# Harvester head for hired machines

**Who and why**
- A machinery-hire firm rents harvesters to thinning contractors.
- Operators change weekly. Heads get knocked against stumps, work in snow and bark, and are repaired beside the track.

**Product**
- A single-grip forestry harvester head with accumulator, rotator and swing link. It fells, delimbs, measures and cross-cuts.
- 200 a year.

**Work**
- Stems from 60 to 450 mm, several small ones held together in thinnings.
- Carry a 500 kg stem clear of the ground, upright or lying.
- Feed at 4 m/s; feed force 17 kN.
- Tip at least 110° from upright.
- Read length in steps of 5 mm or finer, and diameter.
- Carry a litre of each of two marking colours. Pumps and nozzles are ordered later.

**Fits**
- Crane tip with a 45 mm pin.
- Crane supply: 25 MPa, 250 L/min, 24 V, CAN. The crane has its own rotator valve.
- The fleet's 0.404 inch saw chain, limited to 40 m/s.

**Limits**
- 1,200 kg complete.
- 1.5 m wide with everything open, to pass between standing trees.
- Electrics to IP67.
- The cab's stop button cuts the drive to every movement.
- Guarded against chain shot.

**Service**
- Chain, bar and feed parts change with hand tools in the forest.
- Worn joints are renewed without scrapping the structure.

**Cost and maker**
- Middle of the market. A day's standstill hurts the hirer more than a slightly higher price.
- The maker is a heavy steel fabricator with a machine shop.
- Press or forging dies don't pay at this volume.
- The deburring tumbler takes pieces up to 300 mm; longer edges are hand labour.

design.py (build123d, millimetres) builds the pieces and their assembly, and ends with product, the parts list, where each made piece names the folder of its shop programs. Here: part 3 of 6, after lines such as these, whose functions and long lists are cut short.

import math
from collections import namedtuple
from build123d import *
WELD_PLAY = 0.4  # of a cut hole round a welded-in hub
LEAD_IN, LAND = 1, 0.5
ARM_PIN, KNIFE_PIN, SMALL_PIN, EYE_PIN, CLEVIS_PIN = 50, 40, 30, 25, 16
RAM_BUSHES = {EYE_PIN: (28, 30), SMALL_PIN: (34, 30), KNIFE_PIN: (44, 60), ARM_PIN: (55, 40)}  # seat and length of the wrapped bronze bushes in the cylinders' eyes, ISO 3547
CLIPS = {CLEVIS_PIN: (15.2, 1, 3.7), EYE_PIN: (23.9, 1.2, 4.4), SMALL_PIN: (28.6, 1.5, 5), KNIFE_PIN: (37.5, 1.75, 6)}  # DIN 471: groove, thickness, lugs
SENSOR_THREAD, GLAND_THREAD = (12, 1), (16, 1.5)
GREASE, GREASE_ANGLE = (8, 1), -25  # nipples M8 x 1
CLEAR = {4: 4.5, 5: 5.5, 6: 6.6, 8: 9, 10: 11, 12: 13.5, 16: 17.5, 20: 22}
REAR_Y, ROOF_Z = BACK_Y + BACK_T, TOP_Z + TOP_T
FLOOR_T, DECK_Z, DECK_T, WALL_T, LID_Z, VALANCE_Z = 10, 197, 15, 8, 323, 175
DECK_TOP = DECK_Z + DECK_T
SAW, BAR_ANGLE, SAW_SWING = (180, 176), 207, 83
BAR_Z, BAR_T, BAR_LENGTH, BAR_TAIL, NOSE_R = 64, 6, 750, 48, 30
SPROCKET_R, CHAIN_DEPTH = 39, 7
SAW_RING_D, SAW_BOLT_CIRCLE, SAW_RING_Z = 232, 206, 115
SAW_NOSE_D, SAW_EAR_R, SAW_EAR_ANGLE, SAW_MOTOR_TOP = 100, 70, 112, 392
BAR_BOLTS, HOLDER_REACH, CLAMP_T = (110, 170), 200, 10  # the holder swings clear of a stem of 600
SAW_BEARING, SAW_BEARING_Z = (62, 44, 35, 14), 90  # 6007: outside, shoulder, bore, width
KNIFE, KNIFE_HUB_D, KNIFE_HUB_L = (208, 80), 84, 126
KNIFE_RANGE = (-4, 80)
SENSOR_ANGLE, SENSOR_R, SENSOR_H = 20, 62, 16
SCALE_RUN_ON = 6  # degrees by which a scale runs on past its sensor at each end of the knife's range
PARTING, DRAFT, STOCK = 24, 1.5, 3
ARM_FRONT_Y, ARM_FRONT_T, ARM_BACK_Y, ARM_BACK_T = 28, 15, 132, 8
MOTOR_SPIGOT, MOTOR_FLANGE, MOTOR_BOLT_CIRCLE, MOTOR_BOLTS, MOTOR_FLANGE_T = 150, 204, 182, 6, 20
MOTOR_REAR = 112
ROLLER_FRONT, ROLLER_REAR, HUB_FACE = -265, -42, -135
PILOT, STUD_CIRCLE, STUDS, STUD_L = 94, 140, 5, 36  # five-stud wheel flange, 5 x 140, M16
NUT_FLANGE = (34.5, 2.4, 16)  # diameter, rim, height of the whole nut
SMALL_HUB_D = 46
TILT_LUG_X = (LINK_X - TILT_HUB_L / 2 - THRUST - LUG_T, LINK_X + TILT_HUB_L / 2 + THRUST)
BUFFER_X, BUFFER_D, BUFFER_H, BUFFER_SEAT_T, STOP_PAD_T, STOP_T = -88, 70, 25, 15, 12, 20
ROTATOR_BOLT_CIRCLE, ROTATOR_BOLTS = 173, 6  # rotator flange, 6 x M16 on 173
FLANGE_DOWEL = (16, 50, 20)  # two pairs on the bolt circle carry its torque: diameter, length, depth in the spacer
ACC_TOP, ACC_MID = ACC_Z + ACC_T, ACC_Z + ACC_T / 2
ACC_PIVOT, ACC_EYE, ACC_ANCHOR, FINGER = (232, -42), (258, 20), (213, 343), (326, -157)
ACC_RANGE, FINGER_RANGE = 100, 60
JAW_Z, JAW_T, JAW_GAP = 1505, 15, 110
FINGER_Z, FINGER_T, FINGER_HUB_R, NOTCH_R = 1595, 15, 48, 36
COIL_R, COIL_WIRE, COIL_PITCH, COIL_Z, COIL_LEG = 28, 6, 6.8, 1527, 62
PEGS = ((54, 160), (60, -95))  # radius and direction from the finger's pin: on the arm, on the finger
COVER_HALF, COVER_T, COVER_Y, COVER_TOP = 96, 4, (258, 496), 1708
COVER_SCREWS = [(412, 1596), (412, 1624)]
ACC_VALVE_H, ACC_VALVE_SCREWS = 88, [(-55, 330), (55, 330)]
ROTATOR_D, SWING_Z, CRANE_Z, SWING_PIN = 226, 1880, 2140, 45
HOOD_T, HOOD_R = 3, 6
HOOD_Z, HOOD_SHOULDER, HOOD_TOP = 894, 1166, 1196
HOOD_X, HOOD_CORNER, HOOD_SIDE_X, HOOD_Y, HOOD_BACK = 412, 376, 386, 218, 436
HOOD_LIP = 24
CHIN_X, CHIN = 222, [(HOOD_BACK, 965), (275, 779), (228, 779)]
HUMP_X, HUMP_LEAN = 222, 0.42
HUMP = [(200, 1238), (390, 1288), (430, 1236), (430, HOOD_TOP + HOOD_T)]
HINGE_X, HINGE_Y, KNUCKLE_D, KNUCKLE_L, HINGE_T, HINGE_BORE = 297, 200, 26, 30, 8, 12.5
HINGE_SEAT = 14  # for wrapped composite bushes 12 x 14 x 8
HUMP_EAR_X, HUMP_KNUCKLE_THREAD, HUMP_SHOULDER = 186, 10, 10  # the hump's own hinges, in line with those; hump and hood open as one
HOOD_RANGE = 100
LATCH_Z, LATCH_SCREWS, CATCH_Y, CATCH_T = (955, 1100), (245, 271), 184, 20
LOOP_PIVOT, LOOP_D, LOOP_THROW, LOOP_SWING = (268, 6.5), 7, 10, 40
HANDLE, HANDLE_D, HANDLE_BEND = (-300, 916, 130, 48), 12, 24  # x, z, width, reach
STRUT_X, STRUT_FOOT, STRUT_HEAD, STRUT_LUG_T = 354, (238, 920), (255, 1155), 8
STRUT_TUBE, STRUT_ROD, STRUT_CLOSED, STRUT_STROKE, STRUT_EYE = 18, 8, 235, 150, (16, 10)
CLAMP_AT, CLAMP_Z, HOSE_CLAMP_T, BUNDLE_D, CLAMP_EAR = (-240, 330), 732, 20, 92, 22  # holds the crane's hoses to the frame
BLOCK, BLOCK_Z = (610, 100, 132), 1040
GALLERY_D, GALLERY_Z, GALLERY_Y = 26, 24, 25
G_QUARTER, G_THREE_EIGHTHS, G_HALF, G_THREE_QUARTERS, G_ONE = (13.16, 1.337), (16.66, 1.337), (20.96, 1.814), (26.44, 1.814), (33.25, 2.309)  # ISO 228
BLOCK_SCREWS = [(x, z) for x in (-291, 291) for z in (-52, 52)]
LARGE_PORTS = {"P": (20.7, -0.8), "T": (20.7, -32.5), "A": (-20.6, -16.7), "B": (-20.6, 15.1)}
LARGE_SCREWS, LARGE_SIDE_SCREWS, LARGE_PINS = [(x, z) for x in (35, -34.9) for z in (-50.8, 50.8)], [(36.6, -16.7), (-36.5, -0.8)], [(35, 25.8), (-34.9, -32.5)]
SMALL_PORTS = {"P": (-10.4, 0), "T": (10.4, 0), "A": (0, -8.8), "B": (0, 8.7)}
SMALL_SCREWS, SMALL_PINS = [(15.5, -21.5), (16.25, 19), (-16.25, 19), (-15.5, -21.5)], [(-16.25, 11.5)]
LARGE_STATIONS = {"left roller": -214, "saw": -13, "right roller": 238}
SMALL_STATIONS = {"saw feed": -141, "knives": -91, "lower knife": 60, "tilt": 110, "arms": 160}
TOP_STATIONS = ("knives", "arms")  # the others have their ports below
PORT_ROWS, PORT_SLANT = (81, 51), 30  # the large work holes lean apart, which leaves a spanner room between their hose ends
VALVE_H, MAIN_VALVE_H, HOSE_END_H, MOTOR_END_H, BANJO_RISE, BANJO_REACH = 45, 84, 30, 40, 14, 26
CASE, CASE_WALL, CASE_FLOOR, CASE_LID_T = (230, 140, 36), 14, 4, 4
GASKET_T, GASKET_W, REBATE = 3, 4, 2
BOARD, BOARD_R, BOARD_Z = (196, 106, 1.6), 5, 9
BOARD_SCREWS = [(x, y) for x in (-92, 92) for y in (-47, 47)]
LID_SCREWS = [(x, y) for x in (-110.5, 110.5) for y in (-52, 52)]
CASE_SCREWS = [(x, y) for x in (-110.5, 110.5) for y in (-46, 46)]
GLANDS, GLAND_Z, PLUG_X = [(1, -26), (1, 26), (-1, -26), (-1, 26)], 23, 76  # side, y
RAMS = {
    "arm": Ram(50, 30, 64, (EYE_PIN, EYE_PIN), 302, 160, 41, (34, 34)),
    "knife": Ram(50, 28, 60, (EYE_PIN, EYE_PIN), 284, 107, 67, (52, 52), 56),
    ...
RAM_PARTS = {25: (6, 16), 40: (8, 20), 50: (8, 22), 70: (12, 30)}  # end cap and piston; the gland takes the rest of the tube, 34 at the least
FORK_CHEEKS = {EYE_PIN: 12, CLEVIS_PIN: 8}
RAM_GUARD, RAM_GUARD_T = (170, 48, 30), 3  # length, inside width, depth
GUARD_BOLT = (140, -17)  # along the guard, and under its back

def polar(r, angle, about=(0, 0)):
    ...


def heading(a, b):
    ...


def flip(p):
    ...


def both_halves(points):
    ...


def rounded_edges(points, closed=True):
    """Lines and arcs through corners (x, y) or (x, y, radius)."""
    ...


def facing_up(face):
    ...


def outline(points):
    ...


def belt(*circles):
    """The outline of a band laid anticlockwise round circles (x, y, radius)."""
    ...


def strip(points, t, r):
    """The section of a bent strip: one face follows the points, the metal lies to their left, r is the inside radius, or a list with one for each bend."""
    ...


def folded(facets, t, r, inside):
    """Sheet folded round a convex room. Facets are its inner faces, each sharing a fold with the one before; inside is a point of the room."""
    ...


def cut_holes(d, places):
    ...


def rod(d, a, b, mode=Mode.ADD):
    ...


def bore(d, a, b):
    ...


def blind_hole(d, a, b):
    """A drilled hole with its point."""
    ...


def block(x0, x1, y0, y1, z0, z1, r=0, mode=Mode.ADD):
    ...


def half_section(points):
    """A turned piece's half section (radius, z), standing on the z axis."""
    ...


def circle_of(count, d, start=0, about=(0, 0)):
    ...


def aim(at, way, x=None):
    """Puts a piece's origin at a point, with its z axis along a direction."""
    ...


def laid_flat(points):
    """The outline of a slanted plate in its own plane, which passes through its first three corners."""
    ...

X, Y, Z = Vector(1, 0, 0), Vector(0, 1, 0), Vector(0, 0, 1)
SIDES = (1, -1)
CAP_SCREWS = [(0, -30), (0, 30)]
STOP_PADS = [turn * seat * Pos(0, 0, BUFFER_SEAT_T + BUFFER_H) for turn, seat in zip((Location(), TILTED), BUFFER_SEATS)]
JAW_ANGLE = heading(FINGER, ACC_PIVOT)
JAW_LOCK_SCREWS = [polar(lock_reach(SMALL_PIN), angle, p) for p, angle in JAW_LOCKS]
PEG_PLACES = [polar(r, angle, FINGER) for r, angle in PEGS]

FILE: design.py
def make_jaw_plate():
    with BuildPart() as plate:
        with BuildSketch():
            add(belt((*ACC_PIVOT, 42), (*PEG_PLACES[0], 18), (*FINGER, 38), (*ACC_EYE, 32)))
            cut_holes(SMALL_PIN, [ACC_PIVOT, FINGER, ACC_EYE])
            cut_holes(12, PEG_PLACES[:1])
            cut_holes(8, JAW_LOCK_SCREWS)
        extrude(amount=JAW_T)
    return plate.part


JAW_WEB_L = math.dist(FINGER, ACC_PIVOT) - NOTCH_R - 47


def make_jaw_web():
    with BuildPart() as web:
        with BuildSketch():
            Rectangle(JAW_WEB_L, JAW_GAP, align=Align.MIN)
        extrude(amount=JAW_T)
    return web.part


def make_finger():
    """Drawn about its pin. The notch in its hub meets the jaw's web at both ends of the swing."""
    def corner(r, angle, side):
        return polar(JAW_T / 2, angle + 90 * side, polar(r, angle))
    folded_in = JAW_ANGLE + FINGER_RANGE
    with BuildPart() as finger:
        with BuildSketch():
            Circle(FINGER_HUB_R)
            add(outline([(-30, -20), (-24, -110, 300), (-38, -226, 6), (-14, -232, 8), (30, -130, 260), (40, -20)]))
            add(outline([corner(32, JAW_ANGLE, -1), corner(70, JAW_ANGLE, -1), corner(70, folded_in, 1), corner(32, folded_in, 1), polar(34, JAW_ANGLE + FINGER_RANGE * 0.85), polar(34, JAW_ANGLE + FINGER_RANGE * 0.15)]), mode=Mode.SUBTRACT)
            cut_holes(SMALL_HUB_D + WELD_PLAY, [(0, 0)])
            cut_holes(12, [polar(*PEGS[1])])
        extrude(amount=FINGER_T)
    return finger.part


# The coil leaves each end on a tangent that just clears its peg
COIL_ENDS = [angle + way * math.degrees(math.acos((COIL_R + COIL_WIRE / 2 + 6) / r)) for (r, angle), way in zip(PEGS, (-1, 1))]
COIL_TURNS = 9 + (COIL_ENDS[0] - COIL_ENDS[1]) % 360 / 360 - 1
COIL_TIPS = [(*polar(COIL_LEG, angle + way * 90, polar(COIL_R, angle)), z) for angle, way, z in zip(COIL_ENDS, (1, -1), (0, COIL_TURNS * COIL_PITCH))]


def make_finger_spring():
    """A torsion spring; the turns are drawn as rings side by side."""
    top, r = COIL_TIPS[1][2], COIL_WIRE / 2
    count = round(COIL_TURNS) + 1
    with BuildPart() as spring:
        with BuildSketch(Plane.XZ):
            with Locations(*[(COIL_R, top * k / (count - 1)) for k in range(count)]):
                Circle(r)
            with Locations((COIL_R, top / 2)):
                Rectangle(r, top)
        revolve(axis=Axis.Z)
        for angle, tip in zip(COIL_ENDS, COIL_TIPS):
            rod(COIL_WIRE - 0.1, (*polar(COIL_R, angle), tip[2]), tip)
    return spring.part


COVER_EAVE, COVER_RIDGE_X, COVER_RIDGE_Y = 1640, 62, 446


def make_valve_cover():
    front, back = COVER_Y
    rows = [[(x, y, z) for y in (front, rear)] for x, z, rear in ((COVER_HALF, ACC_TOP + 2, back), (COVER_HALF, COVER_EAVE, back), (COVER_RIDGE_X, COVER_TOP, COVER_RIDGE_Y))]
    rows += [[flip(p) for p in row] for row in rows[::-1]]
    with BuildPart() as cover:
        add(folded([a + b[::-1] for a, b in zip(rows, rows[1:])], COVER_T, 6, (0, 350, 1600)))
        for y, z in COVER_SCREWS:
            bore(CLEAR[10], (-120, y, z), (120, y, z))
        block(0, 120, 275, 325, ACC_TOP, 1592, mode=Mode.SUBTRACT)  # hoses of the upper cylinder
    return cover.part


def make_valve_cover_end():
    rows = [[(side * x, y + 0.8, z) for side in SIDES] for x, y, z in ((COVER_HALF, COVER_Y[1], ACC_TOP + 2), (COVER_HALF, COVER_Y[1], COVER_EAVE), (COVER_RIDGE_X, COVER_RIDGE_Y, COVER_TOP))]
    with BuildPart() as end:
        add(folded([a + b[::-1] for a, b in zip(rows, rows[1:])], COVER_T, 6, (0, 350, 1600)))
        block(-45, 45, COVER_Y[1] - 1, COVER_Y[1] + 10, ACC_TOP, 1614, mode=Mode.SUBTRACT)
    return end.part


def make_cylinder_guard():
    """A channel over a cylinder's pipe; z = 0 is the inside of its back."""
    length, width, depth = RAM_GUARD
    with BuildPart() as guard:
        with BuildSketch(Plane.YZ):
            add(strip([(-width / 2, -depth), (-width / 2, 0), (width / 2, 0), (width / 2, -depth)], RAM_GUARD_T, 4))
        extrude(amount=length)
        bore(CLEAR[8], (GUARD_BOLT[0], -width, GUARD_BOLT[1]), (GUARD_BOLT[0], width, GUARD_BOLT[1]))
    return guard.part


# ---------------------------------------------------------------- hood: the sizes are those of its inside

HOOD_INSIDE = (0, 320, 1050)
HOOD_KNEE = HOOD_BACK - (HOOD_X - HOOD_CORNER)
HOOD_NOSE = HOOD_KNEE - HOOD_LIP
HUMP_FOOT = HOOD_TOP + HOOD_T
LATCH_HOLES = [(y, z) for y in LATCH_SCREWS for z in LATCH_Z]


def make_hood_roof():
    half = [[(x, y, z) for y in (HOOD_Y, rear)] for x, z, rear in ((HOOD_X, HOOD_SHOULDER - HOOD_LIP, HOOD_NOSE), (HOOD_X, HOOD_SHOULDER, HOOD_NOSE))]
    lip = half[0] + half[1][::-1]
    crown = [(HOOD_CORNER, HOOD_Y, HOOD_TOP), (HOOD_CORNER, HOOD_BACK, HOOD_TOP)]
    bevel = [*half[1], (HOOD_X, HOOD_KNEE, HOOD_SHOULDER), *crown[::-1]]
    top = crown + [flip(p) for p in crown[::-1]]
    with BuildPart() as roof:
        add(folded([lip, bevel, top, [flip(p) for p in bevel], [flip(p) for p in lip]], HOOD_T, HOOD_R, HOOD_INSIDE))
        block(-HUMP_X + 12, HUMP_X - 12, HOOD_Y - 20, HUMP[3][0] - 18, HOOD_TOP - 1, HUMP_FOOT + 1, r=10, mode=Mode.SUBTRACT)
    return roof.part


def make_hood_back():
    rows = [[(x, y, z) for z in (HOOD_Z, top)] for x, y, top in ((HOOD_X, HOOD_NOSE, HOOD_SHOULDER - 3), (HOOD_X, HOOD_KNEE, HOOD_SHOULDER - 3), (HOOD_CORNER, HOOD_BACK, HOOD_TOP - 2))]
    rows += [[flip(p) for p in row] for row in rows[::-1]]
    with BuildPart() as back:
        add(folded([a + b[::-1] for a, b in zip(rows, rows[1:])], HOOD_T, HOOD_R, HOOD_INSIDE))
        block(-CHIN_X, CHIN_X, HOOD_BACK - 1, HOOD_BACK + 10, HOOD_Z - 1, CHIN[0][1], mode=Mode.SUBTRACT)
    return back.part


def make_hood_side():
    x = HOOD_SIDE_X + HOOD_T
    top = HOOD_TOP - (x - HOOD_CORNER) * (HOOD_TOP - HOOD_SHOULDER) / (HOOD_X - HOOD_CORNER) - 0.05
    rear = HOOD_BACK - (x - HOOD_CORNER)
    with BuildPart() as side:
        with BuildSketch():
            add(outline([(HOOD_Y, HOOD_Z), (rear, HOOD_Z), (rear, top), (HOOD_Y, top)]))
            cut_holes(CLEAR[6], LATCH_HOLES)
        extrude(amount=HOOD_T)
    return side.part


LATCH_PAD_T = 8


def make_latch_pad():
    """Welded inside the hood's side, to take a latch's screws."""
    with BuildPart() as pad:
        with BuildSketch():
            with Locations((sum(LATCH_SCREWS) / 2, 0)):
                RectangleRounded(54, 30, 5)
            cut_holes(6, [(y, 0) for y in LATCH_SCREWS])
        extrude(amount=LATCH_PAD_T)
    return pad.part


def make_hood_floor():
    """Open at the front, where the hoses leave."""
    x, y = HOOD_X + HOOD_T, HOOD_BACK + HOOD_T
    with BuildPart() as floor:
        with BuildSketch():
            add(outline([(CHIN_X + HOOD_T, y), (HOOD_CORNER + 2, y, 10), (x, HOOD_KNEE + 2, 10), (x, HOOD_Y, 4), (380, HOOD_Y), (380, 400, 30), (CHIN_X + HOOD_T, 400)]))
        extrude(amount=HOOD_T)
    return floor.part


def make_hood_chin():
    rows = [[(side * CHIN_X, y, z) for side in SIDES] for y, z in CHIN]
    with BuildPart() as chin:
        add(folded([a + b[::-1] for a, b in zip(rows, rows[1:])], HOOD_T, HOOD_R, HOOD_INSIDE))
        block(-146, 212, HOOD_Y, 260, CHIN[2][1] - 10, CHIN[2][1] + 10, r=8, mode=Mode.SUBTRACT)  # for the hoses that run down the column
        normal = Vector(0, *polar(1, heading(CHIN[1], CHIN[0]) + 90))
        bore(BUFFER_D + 14, STOP_PADS[0].position - normal * 20, STOP_PADS[0].position + normal * 20)  # lets the tilt's buffer through
    return chin.part


def make_chin_cheek():
    with BuildPart() as cheek:
        with BuildSketch():
            add(outline([(CHIN[2][0], CHIN[2][1] - HOOD_T), (CHIN[1][0] + 2, CHIN[1][1] - HOOD_T, 10), (HOOD_BACK, CHIN[0][1] - 6), (HOOD_BACK, CHIN[0][1] + 12), (424, CHIN[0][1] + 12), (340, HOOD_Z - 32), (CHIN[2][0], 804)]))
        extrude(amount=HOOD_T)
    return cheek.part


def hump_point(y, z, side=1):
    return (side * (HUMP_X - (z - HUMP_FOOT) * HUMP_LEAN), y, z)


HUMP_SLOPE = heading(*HUMP[:2])
HUMP_NOTCH = polar((HOOD_Y - HUMP[0][0]) / math.cos(math.radians(HUMP_SLOPE)), HUMP_SLOPE, HUMP[0])
HUMP_CHEEK = [hump_point(*p) for p in ((HOOD_Y, HUMP_FOOT), *HUMP[:0:-1], HUMP_NOTCH)]


def make_hood_hump():
    """Its front corners are notched for its hinges."""
    rows, x = [[hump_point(y, z, side) for side in SIDES] for y, z in HUMP[1:]], HUMP_EAR_X - KNUCKLE_L - 6
    front = both_halves([(x, *HUMP[0]), (x, *HUMP_NOTCH), hump_point(*HUMP_NOTCH), rows[0][0]])
    with BuildPart() as hump:
        add(folded([front, *(a + b[::-1] for a, b in zip(rows, rows[1:]))], HOOD_T, HOOD_R, HOOD_INSIDE))
    return hump.part


def make_hump_cheek():
    with BuildPart() as cheek:
        with BuildSketch():
            add(laid_flat(HUMP_CHEEK))
        extrude(amount=HOOD_T)
    return cheek.part


HINGE_Z = ROOF_Z + KNUCKLE_D / 2


def make_hinge_leaf():
    """Its heel lands on the top plate when the hood is open, past its dead centre."""
    pivot, eye = (HINGE_Y, HINGE_Z), KNUCKLE_D / 2 - 1
    heel = polar(20, 180 - HOOD_RANGE, polar(KNUCKLE_D / 2, 270 - HOOD_RANGE, pivot))
    with BuildPart() as leaf:
        with BuildSketch():
            add(outline([(HINGE_Y, HINGE_Z - eye), (HOOD_Y + 2, HINGE_Z - eye), (HOOD_Y + 2, HUMP_FOOT), (290, HUMP_FOOT), (240, 1230, 40), (HINGE_Y + 14, 1258, 16), heel, polar(eye, 268 - HOOD_RANGE, pivot)]))
            with Locations(pivot):
                Circle(eye)
            cut_holes(HINGE_SEAT, [(HINGE_Y, HINGE_Z)])
        extrude(amount=HINGE_T)
    return leaf.part


def make_hump_ear():
    pivot, eye, foot = (HINGE_Y, HINGE_Z), KNUCKLE_D / 2 - 1, polar(HOOD_T, HUMP_SLOPE + 90, HUMP_NOTCH)
    with BuildPart() as ear:
        with BuildSketch():
            add(outline([polar(eye - 1, -60, pivot), foot, polar(36, HUMP_SLOPE, foot), (HINGE_Y + 14, 1276, 22), polar(eye - 1, 160, pivot)]))
            with Locations(pivot):
                Circle(eye)
            cut_holes(HINGE_SEAT, [pivot])
        extrude(amount=HINGE_T)
    return ear.part


def make_hump_knuckle():
    with BuildPart() as knuckle:
        Cylinder(KNUCKLE_D / 2, KNUCKLE_L, align=(Align.CENTER, Align.CENTER, Align.MIN))
        chamfer(knuckle.edges().filter_by(GeomType.CIRCLE), LEAD_IN)
        Hole(HUMP_KNUCKLE_THREAD / 2)
    return knuckle.part


def handle_path():
    _, _, width, reach = HANDLE
    return [(-width / 2, 0), (-width / 2, reach), (width / 2, reach), (width / 2, 0)]


def make_hood_handle():
    a, b, c, d = handle_path()
    path = Wire(rounded_edges([a, (*b, HANDLE_BEND), (*c, HANDLE_BEND), d], closed=False))
    with BuildPart() as handle:
        with BuildSketch(Plane(path @ 0, z_dir=path % 0)):
            Circle(HANDLE_D / 2)
        sweep(path=path)
    return handle.part


def make_strut_lug(reach):
    """Its tapped hole is at the origin; it is welded on at x = reach."""
    with BuildPart() as lug:
        with BuildSketch():
            add(outline([(reach, -18), (reach, 18), (-12, 11, 10), (-12, -11, 10)]))
            cut_holes(8, [(0, 0)])
        extrude(amount=STRUT_LUG_T)
    return lug.part


def make_strut_foot():
    return make_strut_lug(STRUT_FOOT[0] - REAR_Y)


def make_strut_head():
    return make_strut_lug(HOOD_TOP - STRUT_HEAD[1])


# ---------------------------------------------------------------- hose clamp, drawn about the bundle

CLAMP_HALF, CLAMP_GAP, CLAMP_THREAD = BUNDLE_D / 2 + CLAMP_EAR, 2, 26
CLAMP_SCREWS = [side * (CLAMP_HALF - CLAMP_EAR / 2) for side in SIDES]
CLAMP_SEAT = 30


def make_hose_bracket():
    """Welded to the tilt lug and the back plate."""
    lug, plate, edge = TILT_LUG_X[0] - CLAMP_AT[0], REAR_Y - CLAMP_AT[1], TILT_LUG_X[0] - 12 - CLAMP_AT[0]
    with BuildPart() as bracket:
        with BuildSketch():
            add(outline([(lug, 0), (-CLAMP_HALF, 0), (-CLAMP_HALF, -50, 30), (edge, plate), (lug, plate)]))
            Circle(BUNDLE_D / 2, mode=Mode.SUBTRACT)
        extrude(amount=HOSE_CLAMP_T)
        for x in CLAMP_SCREWS:
            blind_hole(10, (x, 0, HOSE_CLAMP_T / 2), (x, -CLAMP_THREAD, HOSE_CLAMP_T / 2))
    return bracket.part


def make_hose_clamp():
    """Its bore is shallower than the bundle, which it squeezes when it is screwed home."""
    with BuildPart() as clamp:
        with BuildSketch():
            add(outline(both_halves([(CLAMP_HALF, 0), (CLAMP_HALF, CLAMP_SEAT), (BUNDLE_D / 2, CLAMP_SEAT), (BUNDLE_D / 2 - 12, BUNDLE_D / 2 + 12, 30)])))
            cut_holes(BUNDLE_D, [(0, -CLAMP_GAP)])
        extrude(amount=HOSE_CLAMP_T)
        for x in CLAMP_SCREWS:
            bore(CLEAR[10], (x, 0, HOSE_CLAMP_T / 2), (x, CLAMP_SEAT, HOSE_CLAMP_T / 2))
    return clamp.part


# ---------------------------------------------------------------- manifold and control module

BLOCK_SEAT, BLOCK_HEAD, GALLERY_THREAD = 11, 18, 24
GALLERY_ENDS = [(side * BLOCK[0] / 2, GALLERY_Y, z) for side in SIDES for z in (GALLERY_Z, -GALLERY_Z)]
STATIONS = {**LARGE_STATIONS, **SMALL_STATIONS}
PORT_DEPTHS = {G_QUARTER: 14, G_THREE_EIGHTHS: 14, G_THREE_QUARTERS: 19}
WorkPort = namedtuple("WorkPort", "at way thread riser hole")  # riser and hole: diameter, mouth, end


def work_port(station, k):
    """A (0) or B (1). The hole that starts further from the port's face goes to the deeper row."""
    large, way = station in LARGE_STATIONS, 1 if station in TOP_STATIONS else -1
    x, z = (LARGE_PORTS if large else SMALL_PORTS)["AB"[k]]
    y, d = PORT_ROWS[k if way < 0 else 1 - k], 15 if large else 6
    mouth = Vector(STATIONS[station] + x, BLOCK[1], z)
    knee = mouth + Vector((BLOCK[1] - y) * math.tan(math.radians(PORT_SLANT)) * (1 - 2 * k) * large, y - BLOCK[1], 0)
    at = Vector(knee.X, y, way * BLOCK[2] / 2)
    thread = G_THREE_QUARTERS if large else G_THREE_EIGHTHS if way > 0 else G_QUARTER
    return WorkPort(at, way, thread, (d + 1, at, knee - Z * way * (d / 2 + 1)), (d, mouth, knee))


WORK_PORTS = {(station, k): work_port(station, k) for station in STATIONS for k in (0, 1)}


def feed_holes():
    """From the P and T ports to the galleries: diameter, mouth, end."""
    holes = []
    for stations, ports, d in ((LARGE_STATIONS, LARGE_PORTS, 16), (SMALL_STATIONS, SMALL_PORTS, 7)):
        for middle in stations.values():
            holes += [(d, Vector(middle + ports[name][0], BLOCK[1], ports[name][1]), Vector(middle + ports[name][0], GALLERY_Y, way * GALLERY_Z)) for name, way in zip("PT", SIDES)]
    return holes


def on_valve_face(stations, places):
    return [(middle + x, BLOCK[1], z) for middle in stations.values() for x, z in places]

# Thread, depth and places of the valves' screws; the holes for their locating pins
VALVE_THREADS = [(10, 22, on_valve_face(LARGE_STATIONS, LARGE_SCREWS)), (6, 15, on_valve_face(LARGE_STATIONS, LARGE_SIDE_SCREWS)), (5, 13, on_valve_face(SMALL_STATIONS, SMALL_SCREWS))]
VALVE_PINS, VALVE_PIN_HOLE = on_valve_face(LARGE_STATIONS, LARGE_PINS) + on_valve_face(SMALL_STATIONS, SMALL_PINS), (4, 6)


def make_manifold():
    """Lies on the back plate at y = 0. Pressure runs in the upper gallery, the return in the lower; the large valves are piloted and drained inside, and need no X and Y."""
    length, depth, height = BLOCK
    with BuildPart() as manifold:
        Box(length, depth, height, align=(Align.CENTER, Align.MIN, Align.CENTER))
        with Locations(*[aim(p, X * p[0]) for p in GALLERY_ENDS]):
            CounterBoreHole(GALLERY_D / 2, G_ONE[0] / 2, GALLERY_THREAD, length / 2)
        for d, mouth, end in [*feed_holes(), *(port.hole for port in WORK_PORTS.values())]:
            bore(d, mouth + (mouth - end).normalized() * d, end)
        for port in WORK_PORTS.values():
            bore(*port.riser)
            bore(port.thread[0], port.at, port.at - Z * port.way * PORT_DEPTHS[port.thread])
        for d, deep, places in [*VALVE_THREADS, (*VALVE_PIN_HOLE, VALVE_PINS)]:
            with Locations(*[aim(p, Y) for p in places]):
                Hole(d / 2, deep)
        with Locations(*[aim((x, depth, z), Y) for x, z in BLOCK_SCREWS]):
            CounterBoreHole(CLEAR[10] / 2, BLOCK_HEAD / 2, BLOCK_SEAT)
    return manifold.part


CASE_POCKET = (CASE[0] - 2 * CASE_WALL, CASE[1] - 2 * CASE_WALL)
CASE_REBATE = (CASE_POCKET[0] + 2 * GASKET_W, CASE_POCKET[1] + 2 * GASKET_W)
CASE_WELL, POCKET_R, CASE_THREADS = (CASE_POCKET[0] - 32, CASE_POCKET[1]), 7, (7, 11)


def make_module_case():
    length, width, height = CASE
    with BuildPart() as case:
        Box(length, width, height, align=(Align.CENTER, Align.CENTER, Align.MIN))
        for size, floor, corner in ((CASE_REBATE, height - REBATE, POCKET_R + GASKET_W), (CASE_POCKET, BOARD_Z, POCKET_R), (CASE_WELL, CASE_FLOOR, POCKET_R)):
            with BuildSketch(Plane.XY.offset(floor)):
                RectangleRounded(*size, corner)
            extrude(amount=height, mode=Mode.SUBTRACT)
        for p in BOARD_SCREWS:
            bore(3, (*p, BOARD_Z), (*p, BOARD_Z - CASE_THREADS[0]))
        for p in LID_SCREWS:
            bore(4, (*p, height), (*p, height - CASE_THREADS[1]))
        for p in CASE_SCREWS:
            bore(4, (*p, 0), (*p, CASE_THREADS[1]))
        for side, y in GLANDS:
            bore(GLAND_THREAD[0], (side * length / 2, y, GLAND_Z), (side * CASE_POCKET[0] / 2, y, GLAND_Z))
    return case.part


def make_module_lid():
    with BuildPart() as lid:
        with BuildSketch():
            RectangleRounded(*CASE[:2], 3)
            cut_holes(CLEAR[4], LID_SCREWS)
        extrude(amount=CASE_LID_T)
    return lid.part


def make_module_gasket():
    """Closed-cell foam, stuck into the case's rebate; the lid seats on the rim and squeezes it by a third."""
    with BuildPart() as gasket:
        with BuildSketch():
            RectangleRounded(*CASE_REBATE, POCKET_R + GASKET_W)
            RectangleRounded(*CASE_POCKET, POCKET_R, mode=Mode.SUBTRACT)
        extrude(amount=GASKET_T)
    return gasket.part


def make_control_board():
    with BuildPart() as board:
        with BuildSketch():
            RectangleRounded(*BOARD[:2], BOARD_R)
            cut_holes(3.2, BOARD_SCREWS)
        extrude(amount=BOARD[2])
    return board.part


# ---------------------------------------------------------------- standard parts

HEX_FLATS = {6: 10, 8: 13, 10: 16, 12: 18, 16: 24}
HEX_HEAD, NUT_HEIGHT = {6: 4, 8: 5.3, 10: 6.4, 12: 7.5, 16: 10}, {12: (10.8, 14.4), 16: (14.8, 19.6)}
CAP_HEAD = {3: (5.5, 2.5), 4: (7, 3), 5: (8.5, 4), 6: (10, 5), 8: (13, 6), 10: (16, 8), 12: (18, 10), 16: (24, 14), 20: (30, 17)}  # head, key


def hexagon(flats, z0, z1, mode=Mode.ADD):
    add(Solid.extrude(Pos(0, 0, z0) * outline(circle_of(6, flats / math.cos(math.pi / 6))), (0, 0, z1 - z0)), mode=mode)


def make_hex_bolt(d, length):
    with BuildPart() as bolt:
        hexagon(HEX_FLATS[d], 0, HEX_HEAD[d])
        rod(d, (0, 0, 0), (0, 0, -length))
    return bolt.part


def make_cap_screw(d, length):
    head, key = CAP_HEAD[d]
    with BuildPart() as screw:
        rod(head, (0, 0, 0), (0, 0, d))
        rod(d, (0, 0, 0), (0, 0, -length))
        hexagon(key, d * 0.45, d, Mode.SUBTRACT)
    return screw.part


def make_flag_screw():
    with BuildPart() as screw:
        revolve(half_section([(0, 0), (13.44, 0), (6, -7.44), (6, -30), (0, -30)]), Axis.Z)
        hexagon(8, -4.3, 0, Mode.SUBTRACT)
    return screw.part


def make_nut(d):
    """With a nylon insert."""
    flats, height = NUT_HEIGHT[d]
    with BuildPart() as nut:
        hexagon(HEX_FLATS[d], 0, flats)
        rod(0.9 * HEX_FLATS[d], (0, 0, flats), (0, 0, height))
        Hole(d / 2)
    return nut.part


def make_wheel_nut():
    flange, rim, height = NUT_FLANGE
    with BuildPart() as nut:
        revolve(half_section([(0, 0), (flange / 2, 0), (flange / 2, rim), (HEX_FLATS[16] / 2 - 1, rim + 3), (0, rim + 3)]), Axis.Z)
        hexagon(HEX_FLATS[16], rim, height)
        Hole(8)
    return nut.part


def make_keeper_screw():
    with BuildPart() as screw:
        revolve(half_section([(0, 4.4), (3.5, 4.4), (7, 1.2, 2), (7, 0), (4, 0), (4, -12), (0, -12)]), Axis.Z)
        hexagon(5, 1.8, 4.4, Mode.SUBTRACT)
    return screw.part


def make_shoulder_screw(d, shoulder, thread):
    """ISO 7379; the thread starts at z = 0."""
    with BuildPart() as screw:
        rod(d - 2, (0, 0, 0), (0, 0, -thread))
        rod(d, (0, 0, 0), (0, 0, shoulder))
        rod(d + 6, (0, 0, shoulder), (0, 0, shoulder + d - 3))
        hexagon(d / 2, shoulder + 3, shoulder + d, Mode.SUBTRACT)
    return screw.part


def make_buffer():
    with BuildPart() as buffer:
        Cylinder(BUFFER_D / 2, BUFFER_H, align=(Align.CENTER, Align.CENTER, Align.MIN))
        fillet(buffer.edges().sort_by(Axis.Z)[-1], 4)
        rod(12, (0, 0, 0), (0, 0, 1 - BUFFER_SEAT_T))
    return buffer.part


def make_ring(outer, inner, height):
    with BuildPart() as ring:
        Cylinder(outer / 2, height, align=(Align.CENTER, Align.CENTER, Align.MIN))
        Hole(inner / 2)
    return ring.part


def make_eye_bush(seat, pin, length):
    with BuildPart() as bush:
        add(make_ring(seat, pin, length))
        chamfer(bush.edges().filter_by(GeomType.CIRCLE), 0.3)
    return bush.part


def make_dowel(d, length):
    with BuildPart() as dowel:
        Cylinder(d / 2, length, align=(Align.CENTER, Align.CENTER, Align.MIN))
        chamfer(dowel.edges().filter_by(GeomType.CIRCLE), LEAD_IN)
    return dowel.part


def make_circlip(d):
    groove, thick, lug = CLIPS[d]
    with BuildPart() as clip:
        with BuildSketch():
            with Locations((-0.14 * lug, 0)):
                Circle(groove / 2 + 0.56 * lug)
            Rectangle(groove, 2.8 * lug, align=(Align.MIN, Align.CENTER))
            Circle(groove / 2 + lug, mode=Mode.INTERSECT)
            Circle(groove / 2, mode=Mode.SUBTRACT)
            Rectangle(groove, 0.9 * lug, align=(Align.MIN, Align.CENTER), mode=Mode.SUBTRACT)
            cut_holes(2, [(groove / 2 + 0.35 * lug, side * 0.92 * lug) for side in SIDES])
        extrude(amount=-thick)
    return clip.part


def make_fitting(thread, flats, height, passage, depth):
    """A screw-in hose end, with its thread toward -z."""
    with BuildPart() as fitting:
        rod(thread, (0, 0, 0), (0, 0, -depth))
        hexagon(flats, 0, 12)
        if height:
            rod(flats - 2, (0, 0, 12), (0, 0, height))
        if passage:
            bore(passage, (0, 0, -depth), (0, 0, height))
    return fitting.part


ELBOW_RISE, ELBOW_REACH = 36, 44


def make_supply_end():
    """A banjo hose end; the hose leaves along +x."""
    with BuildPart() as end:
        rod(G_ONE[0], (0, 0, 0), (0, 0, -16))
        rod(44, (0, 0, 0), (0, 0, ELBOW_RISE + 20))
        hexagon(36, ELBOW_RISE + 20, ELBOW_RISE + 28)
        rod(36, (0, 0, ELBOW_RISE), (ELBOW_REACH, 0, ELBOW_RISE))
        bore(24, (0, 0, -16), (0, 0, ELBOW_RISE + 13))
        bore(22, (0, 0, ELBOW_RISE), (ELBOW_REACH, 0, ELBOW_RISE))
    return end.part


def make_banjo_end():
    """For the two cylinders of a pair; the hoses leave along +x and -x."""
    with BuildPart() as end:
        rod(G_THREE_EIGHTHS[0], (0, 0, 0), (0, 0, -11))
        rod(26, (0, 0, 0), (0, 0, 2 * BANJO_RISE))
        hexagon(19, 2 * BANJO_RISE, 2 * BANJO_RISE + 7)
        rod(17, (-BANJO_REACH, 0, BANJO_RISE), (BANJO_REACH, 0, BANJO_RISE))
        bore(10, (0, 0, -11), (0, 0, BANJO_RISE + 6))
        bore(8, (-BANJO_REACH, 0, BANJO_RISE), (BANJO_REACH, 0, BANJO_RISE))
    return end.part


def make_screw_cap(d, neck):
    with BuildPart() as cap:
        with BuildSketch():
            Circle(d / 2)
            cut_holes(12, circle_of(8, d + 6))
        extrude(amount=20)
        rod(neck, (0, 0, 0), (0, 0, -6))
    return cap.part


def make_grease_nipple():
    with BuildPart() as nipple:
        revolve(half_section([(0, -5.5), (GREASE[0] / 2, -5.5), (GREASE[0] / 2, 0), (3, 3), (2.45, 4.4), (2.45, 5.8), (3.25, 6.8), (3.25, 7.9), (1.6, 10.5), (0, 10.5)]), Axis.Z)
        hexagon(9, 0, 3)
    return nipple.part


def make_barrel_sensor(reach):
    with BuildPart() as sensor:
        hexagon(17, 0, 5)
        rod(10, (0, 0, 5), (0, 0, 9))
        rod(12, (0, 0, 0), (0, 0, -reach))
    return sensor.part


def make_diameter_sensor():
    with BuildPart() as sensor:
        block(SENSOR_R - 16, SENSOR_R + 16, -11, 11, 0, SENSOR_H, r=3)
        for r in (-7, 9):
            bore(5, (SENSOR_R + r, 0, 0), (SENSOR_R + r, 0, SENSOR_H))
    return sensor.part


def make_knife_scale(side, z):
    """A magnetic strip on the back of a knife's hub."""
    def r(height):
        return KNIFE_HUB_D / 2 - abs(height - PARTING) * math.tan(math.radians(DRAFT)) + 0.1
    first, last = SENSOR_ANGLE + KNIFE_RANGE[0] - SCALE_RUN_ON, SENSOR_ANGLE + KNIFE_RANGE[1] + SCALE_RUN_ON
    with BuildPart() as scale_strip:
        revolve(Rot(0, 0, first if side > 0 else 180 - last) * half_section([(r(z), z), (r(z) + 2, z), (r(z + 10) + 2, z + 10), (r(z + 10), z + 10)]), Axis.Z, last - first)
    return scale_strip.part


def make_latch():
    """An over-centre latch, shut. x runs along the lever, z stands off the hood."""
    x, z = LOOP_PIVOT
    with BuildPart() as latch:
        block(232, 300, -22, 22, 0, 7, r=4)
        with BuildSketch(Plane.XY.offset(7)):
            add(outline([(228, -22, 4), (285, -22), (310, -17), (372, -19, 6), (372, 19, 6), (310, 17), (285, 22), (228, 22, 4)]))
        extrude(amount=13)
        block(300, 364, -11, 11, 17, 20, r=4, mode=Mode.SUBTRACT)
        block(236, 280, -13, 13, 13, 20, r=3, mode=Mode.SUBTRACT)
        for y in (-23, 16):
            block(x - LOOP_THROW - LOOP_D / 2, x + LOOP_D / 2, y, y + 7, z - LOOP_D / 2 - 0.05, z + LOOP_D / 2 + 0.05, mode=Mode.SUBTRACT)
        for y in LATCH_SCREWS:
            bore(CLEAR[6], (y, 0, 0), (y, 0, 13))
    return latch.part


def make_latch_loop():
    """The lever throws its pivot forward; that is drawn as a slot."""
    (x, z), hook = LOOP_PIVOT, CATCH_Y - LOOP_D / 2
    with BuildPart() as loop:
        with BuildSketch(Plane.XY.offset(z - 4)):
            add(outline([(hook - LOOP_D / 2, 14), (hook + 4, 14), (hook + 10, 22.2), (x + 4, 22.2), (x + 4, 31, 5), (hook + 4, 31, 5), (hook - LOOP_D / 2, 22)]))
            mirror(about=Plane.XZ)
        extrude(amount=8)
        rod(LOOP_D, (hook, -18, z), (hook, 18, z))
        for side in SIDES:
            rod(LOOP_D, (x, side * 16.2, z), (x, side * 24, z))
    return loop.part


VALVE_SEAT, MAIN_VALVE_SEAT = 22, 34  # the screws' heads lie so far over the valves' faces


def valve_holes(places, d, seat, top):
    for x, z in places:
        bore(CLEAR[d], (x, -z, 0), (x, -z, seat))
        bore(CAP_HEAD[d][0] + 1, (x, -z, seat), (x, -z, top))


def make_valve():
    """A four-way spool valve with a solenoid at each end; it lies on z = 0."""
    with BuildPart() as valve:
        block(-23, 23, -34, 34, 0, VALVE_H, r=3)
        for side in SIDES:
            rod(44, (0, side * 34, 23), (0, side * 96, 23))
            block(-13, 13, min(side * 56, side * 84), max(side * 56, side * 84), 40, 66)
        valve_holes(SMALL_SCREWS, 5, VALVE_SEAT, VALVE_H)
        for x, z in SMALL_PINS:
            rod(3, (x, -z, 0), (x, -z, -4))
    return valve.part


def make_main_valve():
    """A four-way spool valve; each end cap holds a spring and the solenoid valve that pilots that end."""
    with BuildPart() as valve:
        block(-46, 46, -68, 68, 0, MAIN_VALVE_H, r=4)
        for side in SIDES:
            block(-30, 30, min(side * 68, side * 96), max(side * 68, side * 96), 14, 58)
            rod(26, (0, side * 82, 58), (0, side * 82, 76))
        valve_holes(LARGE_SCREWS, 10, MAIN_VALVE_SEAT, MAIN_VALVE_H)
        valve_holes(LARGE_SIDE_SCREWS, 6, MAIN_VALVE_SEAT, MAIN_VALVE_H)
        for x, z in LARGE_PINS:
            rod(3, (x, -z, 0), (x, -z, -4))
    return valve.part


def make_accumulator_valve():
    with BuildPart() as valve:
        block(-70, 70, 315, 440, 0, ACC_VALVE_H, r=4)
        for y, z in COVER_SCREWS:
            rod(22, (-COVER_HALF, y, z - ACC_TOP), (COVER_HALF, y, z - ACC_TOP))
            for side in SIDES:
                bore(10, (side * COVER_HALF, y, z - ACC_TOP), (side * (COVER_HALF - 20), y, z - ACC_TOP))
        block(-26, 26, 320, 390, ACC_VALVE_H, 138)
        rod(44, (0, 275, 113), (0, 430, 113))
        for p in ACC_VALVE_SCREWS:
            bore(CLEAR[10], (*p, 0), (*p, ACC_VALVE_H))
    return valve.part


# ---------------------------------------------------------------- cylinders: the base pin lies along z at the origin, the rod points to +x

RAIL_RISE, RAIL_FOOT = 22, 42  # the block that carries ports and guard: over the tube, and beyond the guard


def eye_radius(pin):
    return pin / 2 + (13 if pin > CLEVIS_PIN else 8)


def ram_ends(kind):
    """Where the tube starts and ends."""
    ram = RAMS[kind]
    return eye_radius(ram.pins[0]) + 10, ram.closed - ram.neck


def ram_eye(kind, k):
    """The eye or fork at the base (0) or on the rod (1); an eye has the seat of a bush."""
    ram, way = RAMS[kind], 1 - 2 * k
    pin, width = ram.pins[k], ram.eyes[k]
    eye = eye_radius(pin)
    with BuildPart() as end:
        rod(2 * eye, (0, 0, -width / 2), (0, 0, width / 2))
        if ram.throat:
            throat, gap, half = ram.throat if k else eye + 5, width - 2 * FORK_CHEEKS[pin], ram.rod / 2 + 2
            block(min(0, way * (throat + 7)), max(0, way * (throat + 7)), -half, half, -width / 2, width / 2)
            block(-throat, throat, -eye - 1, eye + 1, -gap / 2, gap / 2, mode=Mode.SUBTRACT)
        else:
            rod(min(ram.rod, width - 2), (0, 0, 0), (way * (eye + 11), 0, 0))
        bore(pin + 0.1 if ram.throat else RAM_BUSHES[pin][0], (0, 0, -60), (0, 0, 60))
    return end.part


def ram_guard_at(kind):
    return (ram_ends(kind)[1] - RAM_GUARD[0] - 6, 0, RAMS[kind].tube / 2 + RAIL_RISE)


def ram_ports(kind):
    """Where the two hoses start: the piston's side first, then the rod's."""
    start, end = ram_ends(kind)
    if RAMS[kind].throat:
        return [(x, 0, RAMS[kind].tube / 2 + 6) for x in (start + 30, end - 30)]
    x, _, z = ram_guard_at(kind)
    return [(x - gap, 15, z - 11) for gap in (32, 12)]


def make_barrel(kind):
    ram, (start, end) = RAMS[kind], ram_ends(kind)
    cap, piston = RAM_PARTS[ram.bore]
    with BuildPart() as barrel:
        rod(ram.tube, (start, 0, 0), (end, 0, 0))
        chamfer(barrel.edges().filter_by(GeomType.CIRCLE), 3)
        add(ram_eye(kind, 0))
        if ram.throat:
            for x, y, z in ram_ports(kind):
                rod(20, (x, y, 0), (x, y, z + 7))
        else:
            x, _, z = ram_guard_at(kind)
            screw = x + GUARD_BOLT[0]
            block(x - RAIL_FOOT, end - 12, -15, 15, 0, z)
            rod(18, (screw, -RAM_GUARD[1] / 2, z + GUARD_BOLT[1]), (screw, RAM_GUARD[1] / 2, z + GUARD_BOLT[1]))
            bore(8, (screw, -40, z + GUARD_BOLT[1]), (screw, 40, z + GUARD_BOLT[1]))
        bore(ram.bore, (start + cap, 0, 0), (start + cap + piston + ram.stroke, 0, 0))
        bore(ram.rod + 0.2, (start + cap, 0, 0), (end, 0, 0))
    return barrel.part


def make_piston_rod(kind):
    """Its pin is at the origin."""
    ram = RAMS[kind]
    cap, length = RAM_PARTS[ram.bore]
    foot = ram_ends(kind)[0] + cap - ram.closed
    with BuildPart() as piston:
        rod(ram.rod, (foot, 0, 0), (-(ram.throat + 2 if ram.throat else eye_radius(ram.pins[1]) + 8), 0, 0))
        rod(ram.bore - 0.2, (foot, 0, 0), (foot + length, 0, 0))
        add(ram_eye(kind, 1))
    return piston.part


STRUT_NECK, STRUT_PISTON = 16, 12


def strut_eye(way):
    d, width = STRUT_EYE
    rod(d + 2, (0, 0, -width / 2), (0, 0, width / 2))
    rod(STRUT_ROD, (0, 0, 0), (way * (STRUT_NECK + 1), 0, 0))
    bore(10.1, (0, 0, -width), (0, 0, width))


def make_strut_tube():
    with BuildPart() as tube:
        rod(STRUT_TUBE, (STRUT_NECK, 0, 0), (STRUT_CLOSED - STRUT_NECK - 4, 0, 0))
        strut_eye(1)
        bore(STRUT_TUBE - 2, (2 * STRUT_NECK, 0, 0), (2 * STRUT_NECK + STRUT_PISTON + STRUT_STROKE, 0, 0))
        bore(STRUT_ROD + 0.2, (2 * STRUT_NECK, 0, 0), (STRUT_CLOSED, 0, 0))
    return tube.part


def make_strut_rod():
    foot = 2 * STRUT_NECK - STRUT_CLOSED
    with BuildPart() as piston:
        rod(STRUT_ROD, (foot, 0, 0), (-STRUT_NECK, 0, 0))
        rod(STRUT_TUBE - 2.2, (foot, 0, 0), (foot + STRUT_PISTON, 0, 0))
        strut_eye(-1)
    return piston.part


# ---------------------------------------------------------------- motors, saw, rotator and swing link

MOTOR_NOSE = ARM_FRONT_Y - HUB_FACE


def make_feed_motor():
    """z runs forward from the flange's seat."""
    rear, flange = ARM_FRONT_Y - MOTOR_REAR, MOTOR_FLANGE / 2
    with BuildPart() as motor:
        revolve(half_section([(0, rear), (68, rear), (72, rear + 4), (72, -ARM_FRONT_T), (MOTOR_SPIGOT / 2 - 0.05, -ARM_FRONT_T + 2), (MOTOR_SPIGOT / 2 - 0.05, 0), (flange, 0), (flange, MOTOR_FLANGE_T), (78, MOTOR_FLANGE_T),
                              (72, MOTOR_NOSE - 24), (66, MOTOR_NOSE - 18), (35.1, MOTOR_NOSE - 18), (35.1, 40), (0, 40)]), Axis.Z)
        for p in circle_of(MOTOR_BOLTS, MOTOR_BOLT_CIRCLE, 30):
            bore(CLEAR[12], (*p, 0), (*p, MOTOR_FLANGE_T))
    return motor.part


def make_feed_shaft():
    z = MOTOR_NOSE
    with BuildPart() as shaft:
        revolve(half_section([(0, 40.1), (35, 40.1), (35, z - 16), (82, z - 16), (82, z), (PILOT / 2 - 0.05, z), (PILOT / 2 - 0.05, z + 18), (PILOT / 2 - 2, z + 20), (36, z + 20), (34, z + 17), (6, z + 17), (4, z + 13), (0, z + 13)]), Axis.Z)
        for p in circle_of(STUDS, STUD_CIRCLE, 18):
            rod(16, (*p, z), (*p, z + STUD_L))
    return shaft.part


SAW_FLANGE_Z, SAW_FEED_Y, SAW_FEED_Z = 150, -118, 162
SAW_FEED_PORTS = [(x, SAW_FEED_Y + 32, SAW_FEED_Z) for x in (230, 262)]


def make_saw_unit():
    """x runs along the parked bar. The feed cylinder and its rack lie behind the swivel ring."""
    with BuildPart() as unit:
        revolve(half_section([(65.1, SAW_RING_Z), (88, SAW_RING_Z), (88, SAW_FLANGE_Z), (SAW_RING_D / 2, SAW_FLANGE_Z), (SAW_RING_D / 2, DECK_Z), (SAW_NOSE_D / 2 + 0.1, DECK_Z), (SAW_NOSE_D / 2 + 0.1, 140), (65.1, 140)]), Axis.Z)
        block(-92, 200, SAW_FEED_Y - 32, SAW_FEED_Y + 36, SAW_FEED_Z - 32, SAW_FEED_Z + 32, r=14)
        rod(62, (200, SAW_FEED_Y, SAW_FEED_Z), (430, SAW_FEED_Y, SAW_FEED_Z))
        for p in circle_of(8, SAW_BOLT_CIRCLE)[1:]:
            bore(CLEAR[12], (*p, SAW_FLANGE_Z), (*p, DECK_Z))
            bore(22, (*p, 100), (*p, SAW_FLANGE_Z))
        for p in circle_of(2, 2 * SAW_EAR_R, SAW_EAR_ANGLE - BAR_ANGLE):
            bore(14, (*p, DECK_Z - 6), (*p, DECK_Z))
    return unit.part


def make_saw_swivel():
    """The swivel ring with the bar holder, chain tensioner and chain catcher, and the seat of the sprocket's bearing."""
    top, seat, floor = BAR_Z + BAR_T, SAW_BEARING[0] / 2 - 0.01, SAW_BEARING_Z + SAW_BEARING[3]
    with BuildPart() as swivel:
        revolve(half_section([(seat, floor), (seat, SAW_BEARING_Z), (86, SAW_BEARING_Z), (86, SAW_RING_Z - 0.1), (65, SAW_RING_Z - 0.1), (65, 139.9), (52, 139.9), (52, 118), (seat - 3, 118), (seat - 3, floor)]), Axis.Z)
        block(56, HOLDER_REACH, -44, 44, top + 4, 92, r=20)
        block(70, HOLDER_REACH - 3, -28, 28, top, top + 4, r=8)
        rod(18, (-62, 0, BAR_Z - 6), (-62, 0, 92))
        for x in BAR_BOLTS:
            bore(12, (x, 0, top), (x, 0, 92))
    return swivel.part


SAW_FLANGE_T, SPROCKET_Z, SPROCKET_T, SAW_SHAFT = 16, BAR_Z - 4, 14, 25
SAW_KEY, SAW_KEYWAY = 7.96, 8.1  # DIN 6885 key 8 h9 in a keyway 8 D10, at their loosest: the sprocket slips on by hand, and its bolt clamps it
SAW_PORTS = [(SAW[0] - 56, SAW[1] + y, 345) for y in (-46, -14)]


def make_saw_motor():
    with BuildPart() as motor:
        revolve(half_section([(SAW_SHAFT / 2 + 0.1, 170), (SAW_NOSE_D / 2, 170), (SAW_NOSE_D / 2, DECK_TOP), (46, 240), (46, 296), (54, 310), (54, SAW_MOTOR_TOP), (0, SAW_MOTOR_TOP), (0, 200), (SAW_SHAFT / 2 + 0.1, 200)]), Axis.Z)
        with BuildSketch(Plane.XY.offset(DECK_TOP)):
            ears = circle_of(2, 2 * SAW_EAR_R, SAW_EAR_ANGLE)
            add(belt((*ears[0], 14), (0, 0, 54)))
            add(belt((*ears[1], 14), (0, 0, 54)))
            cut_holes(CLEAR[12], ears)
        extrude(amount=SAW_FLANGE_T)
        block(-56, 0, -62, 4, 322, 368, r=4)
        for p in CAP_SCREWS:
            bore(8, (*p, SAW_MOTOR_TOP - 16), (*p, SAW_MOTOR_TOP))
    return motor.part


def make_saw_shaft():
    with BuildPart() as shaft:
        rod(SAW_SHAFT - 0.02, (0, 0, SPROCKET_Z + 0.5), (0, 0, 199.9))
        rod(SAW_BEARING[2] - 0.5, (0, 0, SPROCKET_Z + SPROCKET_T), (0, 0, SAW_BEARING_Z))
        rod(SAW_BEARING[2] + 0.01, (0, 0, SAW_BEARING_Z), (0, 0, SAW_BEARING_Z + SAW_BEARING[3]))
        rod(40, (0, 0, SAW_BEARING_Z + SAW_BEARING[3]), (0, 0, 168))
        block(8, 15.4, -SAW_KEY / 2, SAW_KEY / 2, SPROCKET_Z + 1, SPROCKET_Z + SPROCKET_T)
        bore(8, (0, 0, SPROCKET_Z), (0, 0, SPROCKET_Z + 22))
    return shaft.part


def make_sprocket():
    with BuildPart() as sprocket:
        with BuildSketch(Plane.XY.offset(SPROCKET_Z)):
            Circle(SPROCKET_R)
            Circle(SAW_SHAFT / 2, mode=Mode.SUBTRACT)
            Rectangle(15.8, SAW_KEYWAY, align=(Align.MIN, Align.CENTER), mode=Mode.SUBTRACT)
        extrude(amount=SPROCKET_T)
    return sprocket.part


NOSE_X = BAR_TAIL + BAR_LENGTH - NOSE_R


def chain_run(gap):
    """The loop round sprocket and nose, so far outside the rails."""
    back, belly, nose = SPROCKET_R + gap, 54 + gap, NOSE_R + gap
    a, b = polar(back, 96), polar(nose, 83, (NOSE_X, 0))
    arcs = [((a[0], -a[1]), (NOSE_X * 0.48, -belly), (b[0], -b[1])), ((b[0], -b[1]), (NOSE_X + nose, 0), b), (b, (NOSE_X * 0.48, belly), a), (a, (-back, 0), (a[0], -a[1]))]
    return Wire([Edge.make_three_point_arc(*arc) for arc in arcs])


def make_saw_bar():
    with BuildPart() as bar:
        with BuildSketch(Plane.XY.offset(BAR_Z)):
            add(facing_up(Face(chain_run(-0.5))))
            Rectangle(2 * BAR_TAIL, 200, mode=Mode.SUBTRACT)
            with Locations((sum(BAR_BOLTS) / 2, 0)):
                SlotOverall(110, 15, mode=Mode.SUBTRACT)  # 15 mm harvester bar mount
        extrude(amount=BAR_T)
        add(Pos(NOSE_X, 0, BAR_Z + 1.9) * make_ring(2 * NOSE_R + 1, 20, 2.2), mode=Mode.SUBTRACT)
    return bar.part


def make_saw_chain():
    """0.404 inch chain, drawn as one band with its cutters."""
    run = chain_run(CHAIN_DEPTH)
    count = round(run.length / 41)
    with BuildPart() as chain:
        with BuildSketch(Plane.XY.offset(BAR_Z - 0.5)):
            add(facing_up(Face(run)))
            for k in range(count):
                at, way = run @ ((k + 0.5) / count), run % ((k + 0.5) / count)
                out = Vector(way.Y, -way.X)
                add(outline([tuple(at + way * a + out * b)[:2] for a, b in ((-9, -3), (4, -3), (6, 3), (-8, 1.5))]))
            add(facing_up(Face(chain_run(0.05))), mode=Mode.SUBTRACT)
        extrude(amount=BAR_T + 1)
    return chain.part


ROTATOR_LEVELS = (1636, 1682, 1745, 1790)
ROTATOR_DISCS, LINK_DISCS, DISC_W = (-39, 0, 39), (-19.5, 19.5), 19.3
ROTATOR_EAR, LINK_EAR = (100, 124), (74, 99.8)


def make_rotator_housing():
    """Lower plate, stator ring, tie bolts and top plate, with the ears and brake discs of its pin."""
    low, waist, neck, top = ROTATOR_LEVELS
    r = ROTATOR_D / 2
    with BuildPart() as housing:
        revolve(half_section([(50.1, low), (r - 5, low), (r - 2, low + 3), (r - 2, waist - 2), (r - 4, waist), (92, waist), (92, neck), (r - 2, neck), (r, neck + 2), (r, top - 4), (r - 4, top), (0, top), (0, neck), (80.1, neck), (80.1, waist), (50.1, waist)]), Axis.Z)
        for p in circle_of(10, 200, 18):
            rod(13, (*p, waist), (*p, neck))
            rod(20, (*p, low - 7), (*p, low))
        for side in SIDES:
            with BuildSketch(Plane.XZ.offset(side * ROTATOR_EAR[0])):
                add(belt((0, SWING_Z, 56), (-28, top - 2, 20), (28, top - 2, 20)))
            extrude(amount=side * (ROTATOR_EAR[1] - ROTATOR_EAR[0]))
            bore(18, (side * 22, -ROTATOR_EAR[1], top + 2), (side * 22, -ROTATOR_EAR[1] + 10, top + 2))
        for y in ROTATOR_DISCS:
            with BuildSketch(Plane.XZ.offset(y - DISC_W / 2)):
                add(belt((0, SWING_Z, 78), (-66, top + 4, 8), (66, top + 4, 8)))
            extrude(amount=DISC_W)
        bore(SWING_PIN + 0.1, (0, -ROTATOR_EAR[1], SWING_Z), (0, ROTATOR_EAR[1], SWING_Z))
    return housing.part


def make_rotator_pin():
    with BuildPart() as pin:
        Cylinder(SWING_PIN / 2, 2 * ROTATOR_EAR[1])
        chamfer(pin.edges().filter_by(GeomType.CIRCLE), LEAD_IN)
        for side in SIDES:
            bore(12, (0, 0, side * ROTATOR_EAR[1]), (0, 0, side * (ROTATOR_EAR[1] - 30)))
    return pin.part


def make_rotator_shaft():
    """Flange and shaft, with the vane rotor that bears on the lower plate."""
    low, waist, neck, _ = ROTATOR_LEVELS
    with BuildPart() as shaft:
        revolve(half_section([(0, ACC_TOP), (102, ACC_TOP), (102, ACC_TOP + 32), (78, ACC_TOP + 36), (78, low - 2), (50, low - 2), (50, waist + 0.05), (80, waist + 0.05), (80, neck - 0.1), (0, neck - 0.1)]), Axis.Z)
        for angle in range(0, 360, 60):
            rod(30, (*polar(70, angle), ACC_TOP + 52), (*polar(98, angle), ACC_TOP + 52))
        for p in circle_of(ROTATOR_BOLTS, ROTATOR_BOLT_CIRCLE, 30):
            bore(16, (*p, ACC_TOP), (*p, ACC_TOP + 30))
        for p in circle_of(2, ROTATOR_BOLT_CIRCLE):
            bore(FLANGE_DOWEL[0] + 0.02, (*p, ACC_TOP), (*p, ACC_TOP + 20))
    return shaft.part


CRANE_EAR = (50, 84)


def make_swing_link():
    bridge = SWING_Z + 92
    with BuildPart() as link:
        for side in SIDES:
            with BuildSketch(Plane.XZ.offset(side * LINK_EAR[0])):
                add(belt((0, SWING_Z, 64), (48, bridge, 24), (-48, bridge, 24)))
            extrude(amount=side * (LINK_EAR[1] - LINK_EAR[0]))
            with BuildSketch(Plane.YZ.offset(side * CRANE_EAR[0])):
                add(belt((0, CRANE_Z, 62), (-42, bridge + 50, 20), (42, bridge + 50, 20)))
            extrude(amount=side * (CRANE_EAR[1] - CRANE_EAR[0]))
        for y in LINK_DISCS:
            with BuildSketch(Plane.XZ.offset(y - DISC_W / 2)):
                add(belt((0, SWING_Z, 72), (56, bridge, 10), (-56, bridge, 10)))
            extrude(amount=DISC_W)
        for z, width, depth in ((bridge - 4, 144, 2 * LINK_EAR[1] - 2), (bridge + 30, 160, 176), (bridge + 84, 2 * CRANE_EAR[1] - 2, 122)):
            with BuildSketch(Plane.XY.offset(z)):
                RectangleRounded(width, depth, 16)
        loft()
        bore(SWING_PIN + 0.2, (0, -130, SWING_Z), (0, 130, SWING_Z))
        bore(SWING_PIN + 0.2, (-130, 0, CRANE_Z), (130, 0, CRANE_Z))
    return link.part


def make_crane_pin():
    """The pin and brake pack that the crane's tip holds."""
    inner, outer = CRANE_EAR
    half = [(0, outer + 16), (11, outer + 16), (11, outer + 8), (38, outer + 8), (38, outer + 0.1), (SWING_PIN / 2, outer + 0.1), (SWING_PIN / 2, inner - 0.1), (68, inner - 0.1), (68, 36), (60, 36), (60, 28), (68, 28)]
    with BuildPart() as pin:
        revolve(half_section(half + [(r, -z) for r, z in half[::-1]]), Axis.Z)
    return pin.part


def make_hose_coupling():
    """The four-line coupling at the end of the boom's pipes."""
    with BuildPart() as coupling:
        block(-56, 56, -56, 56, 0, 20, r=24)
        for p, d in zip(circle_of(4, 66, 45), (44, 44, 28, 24)):
            rod(d, (*p, -50), (*p, 60))
    return coupling.part
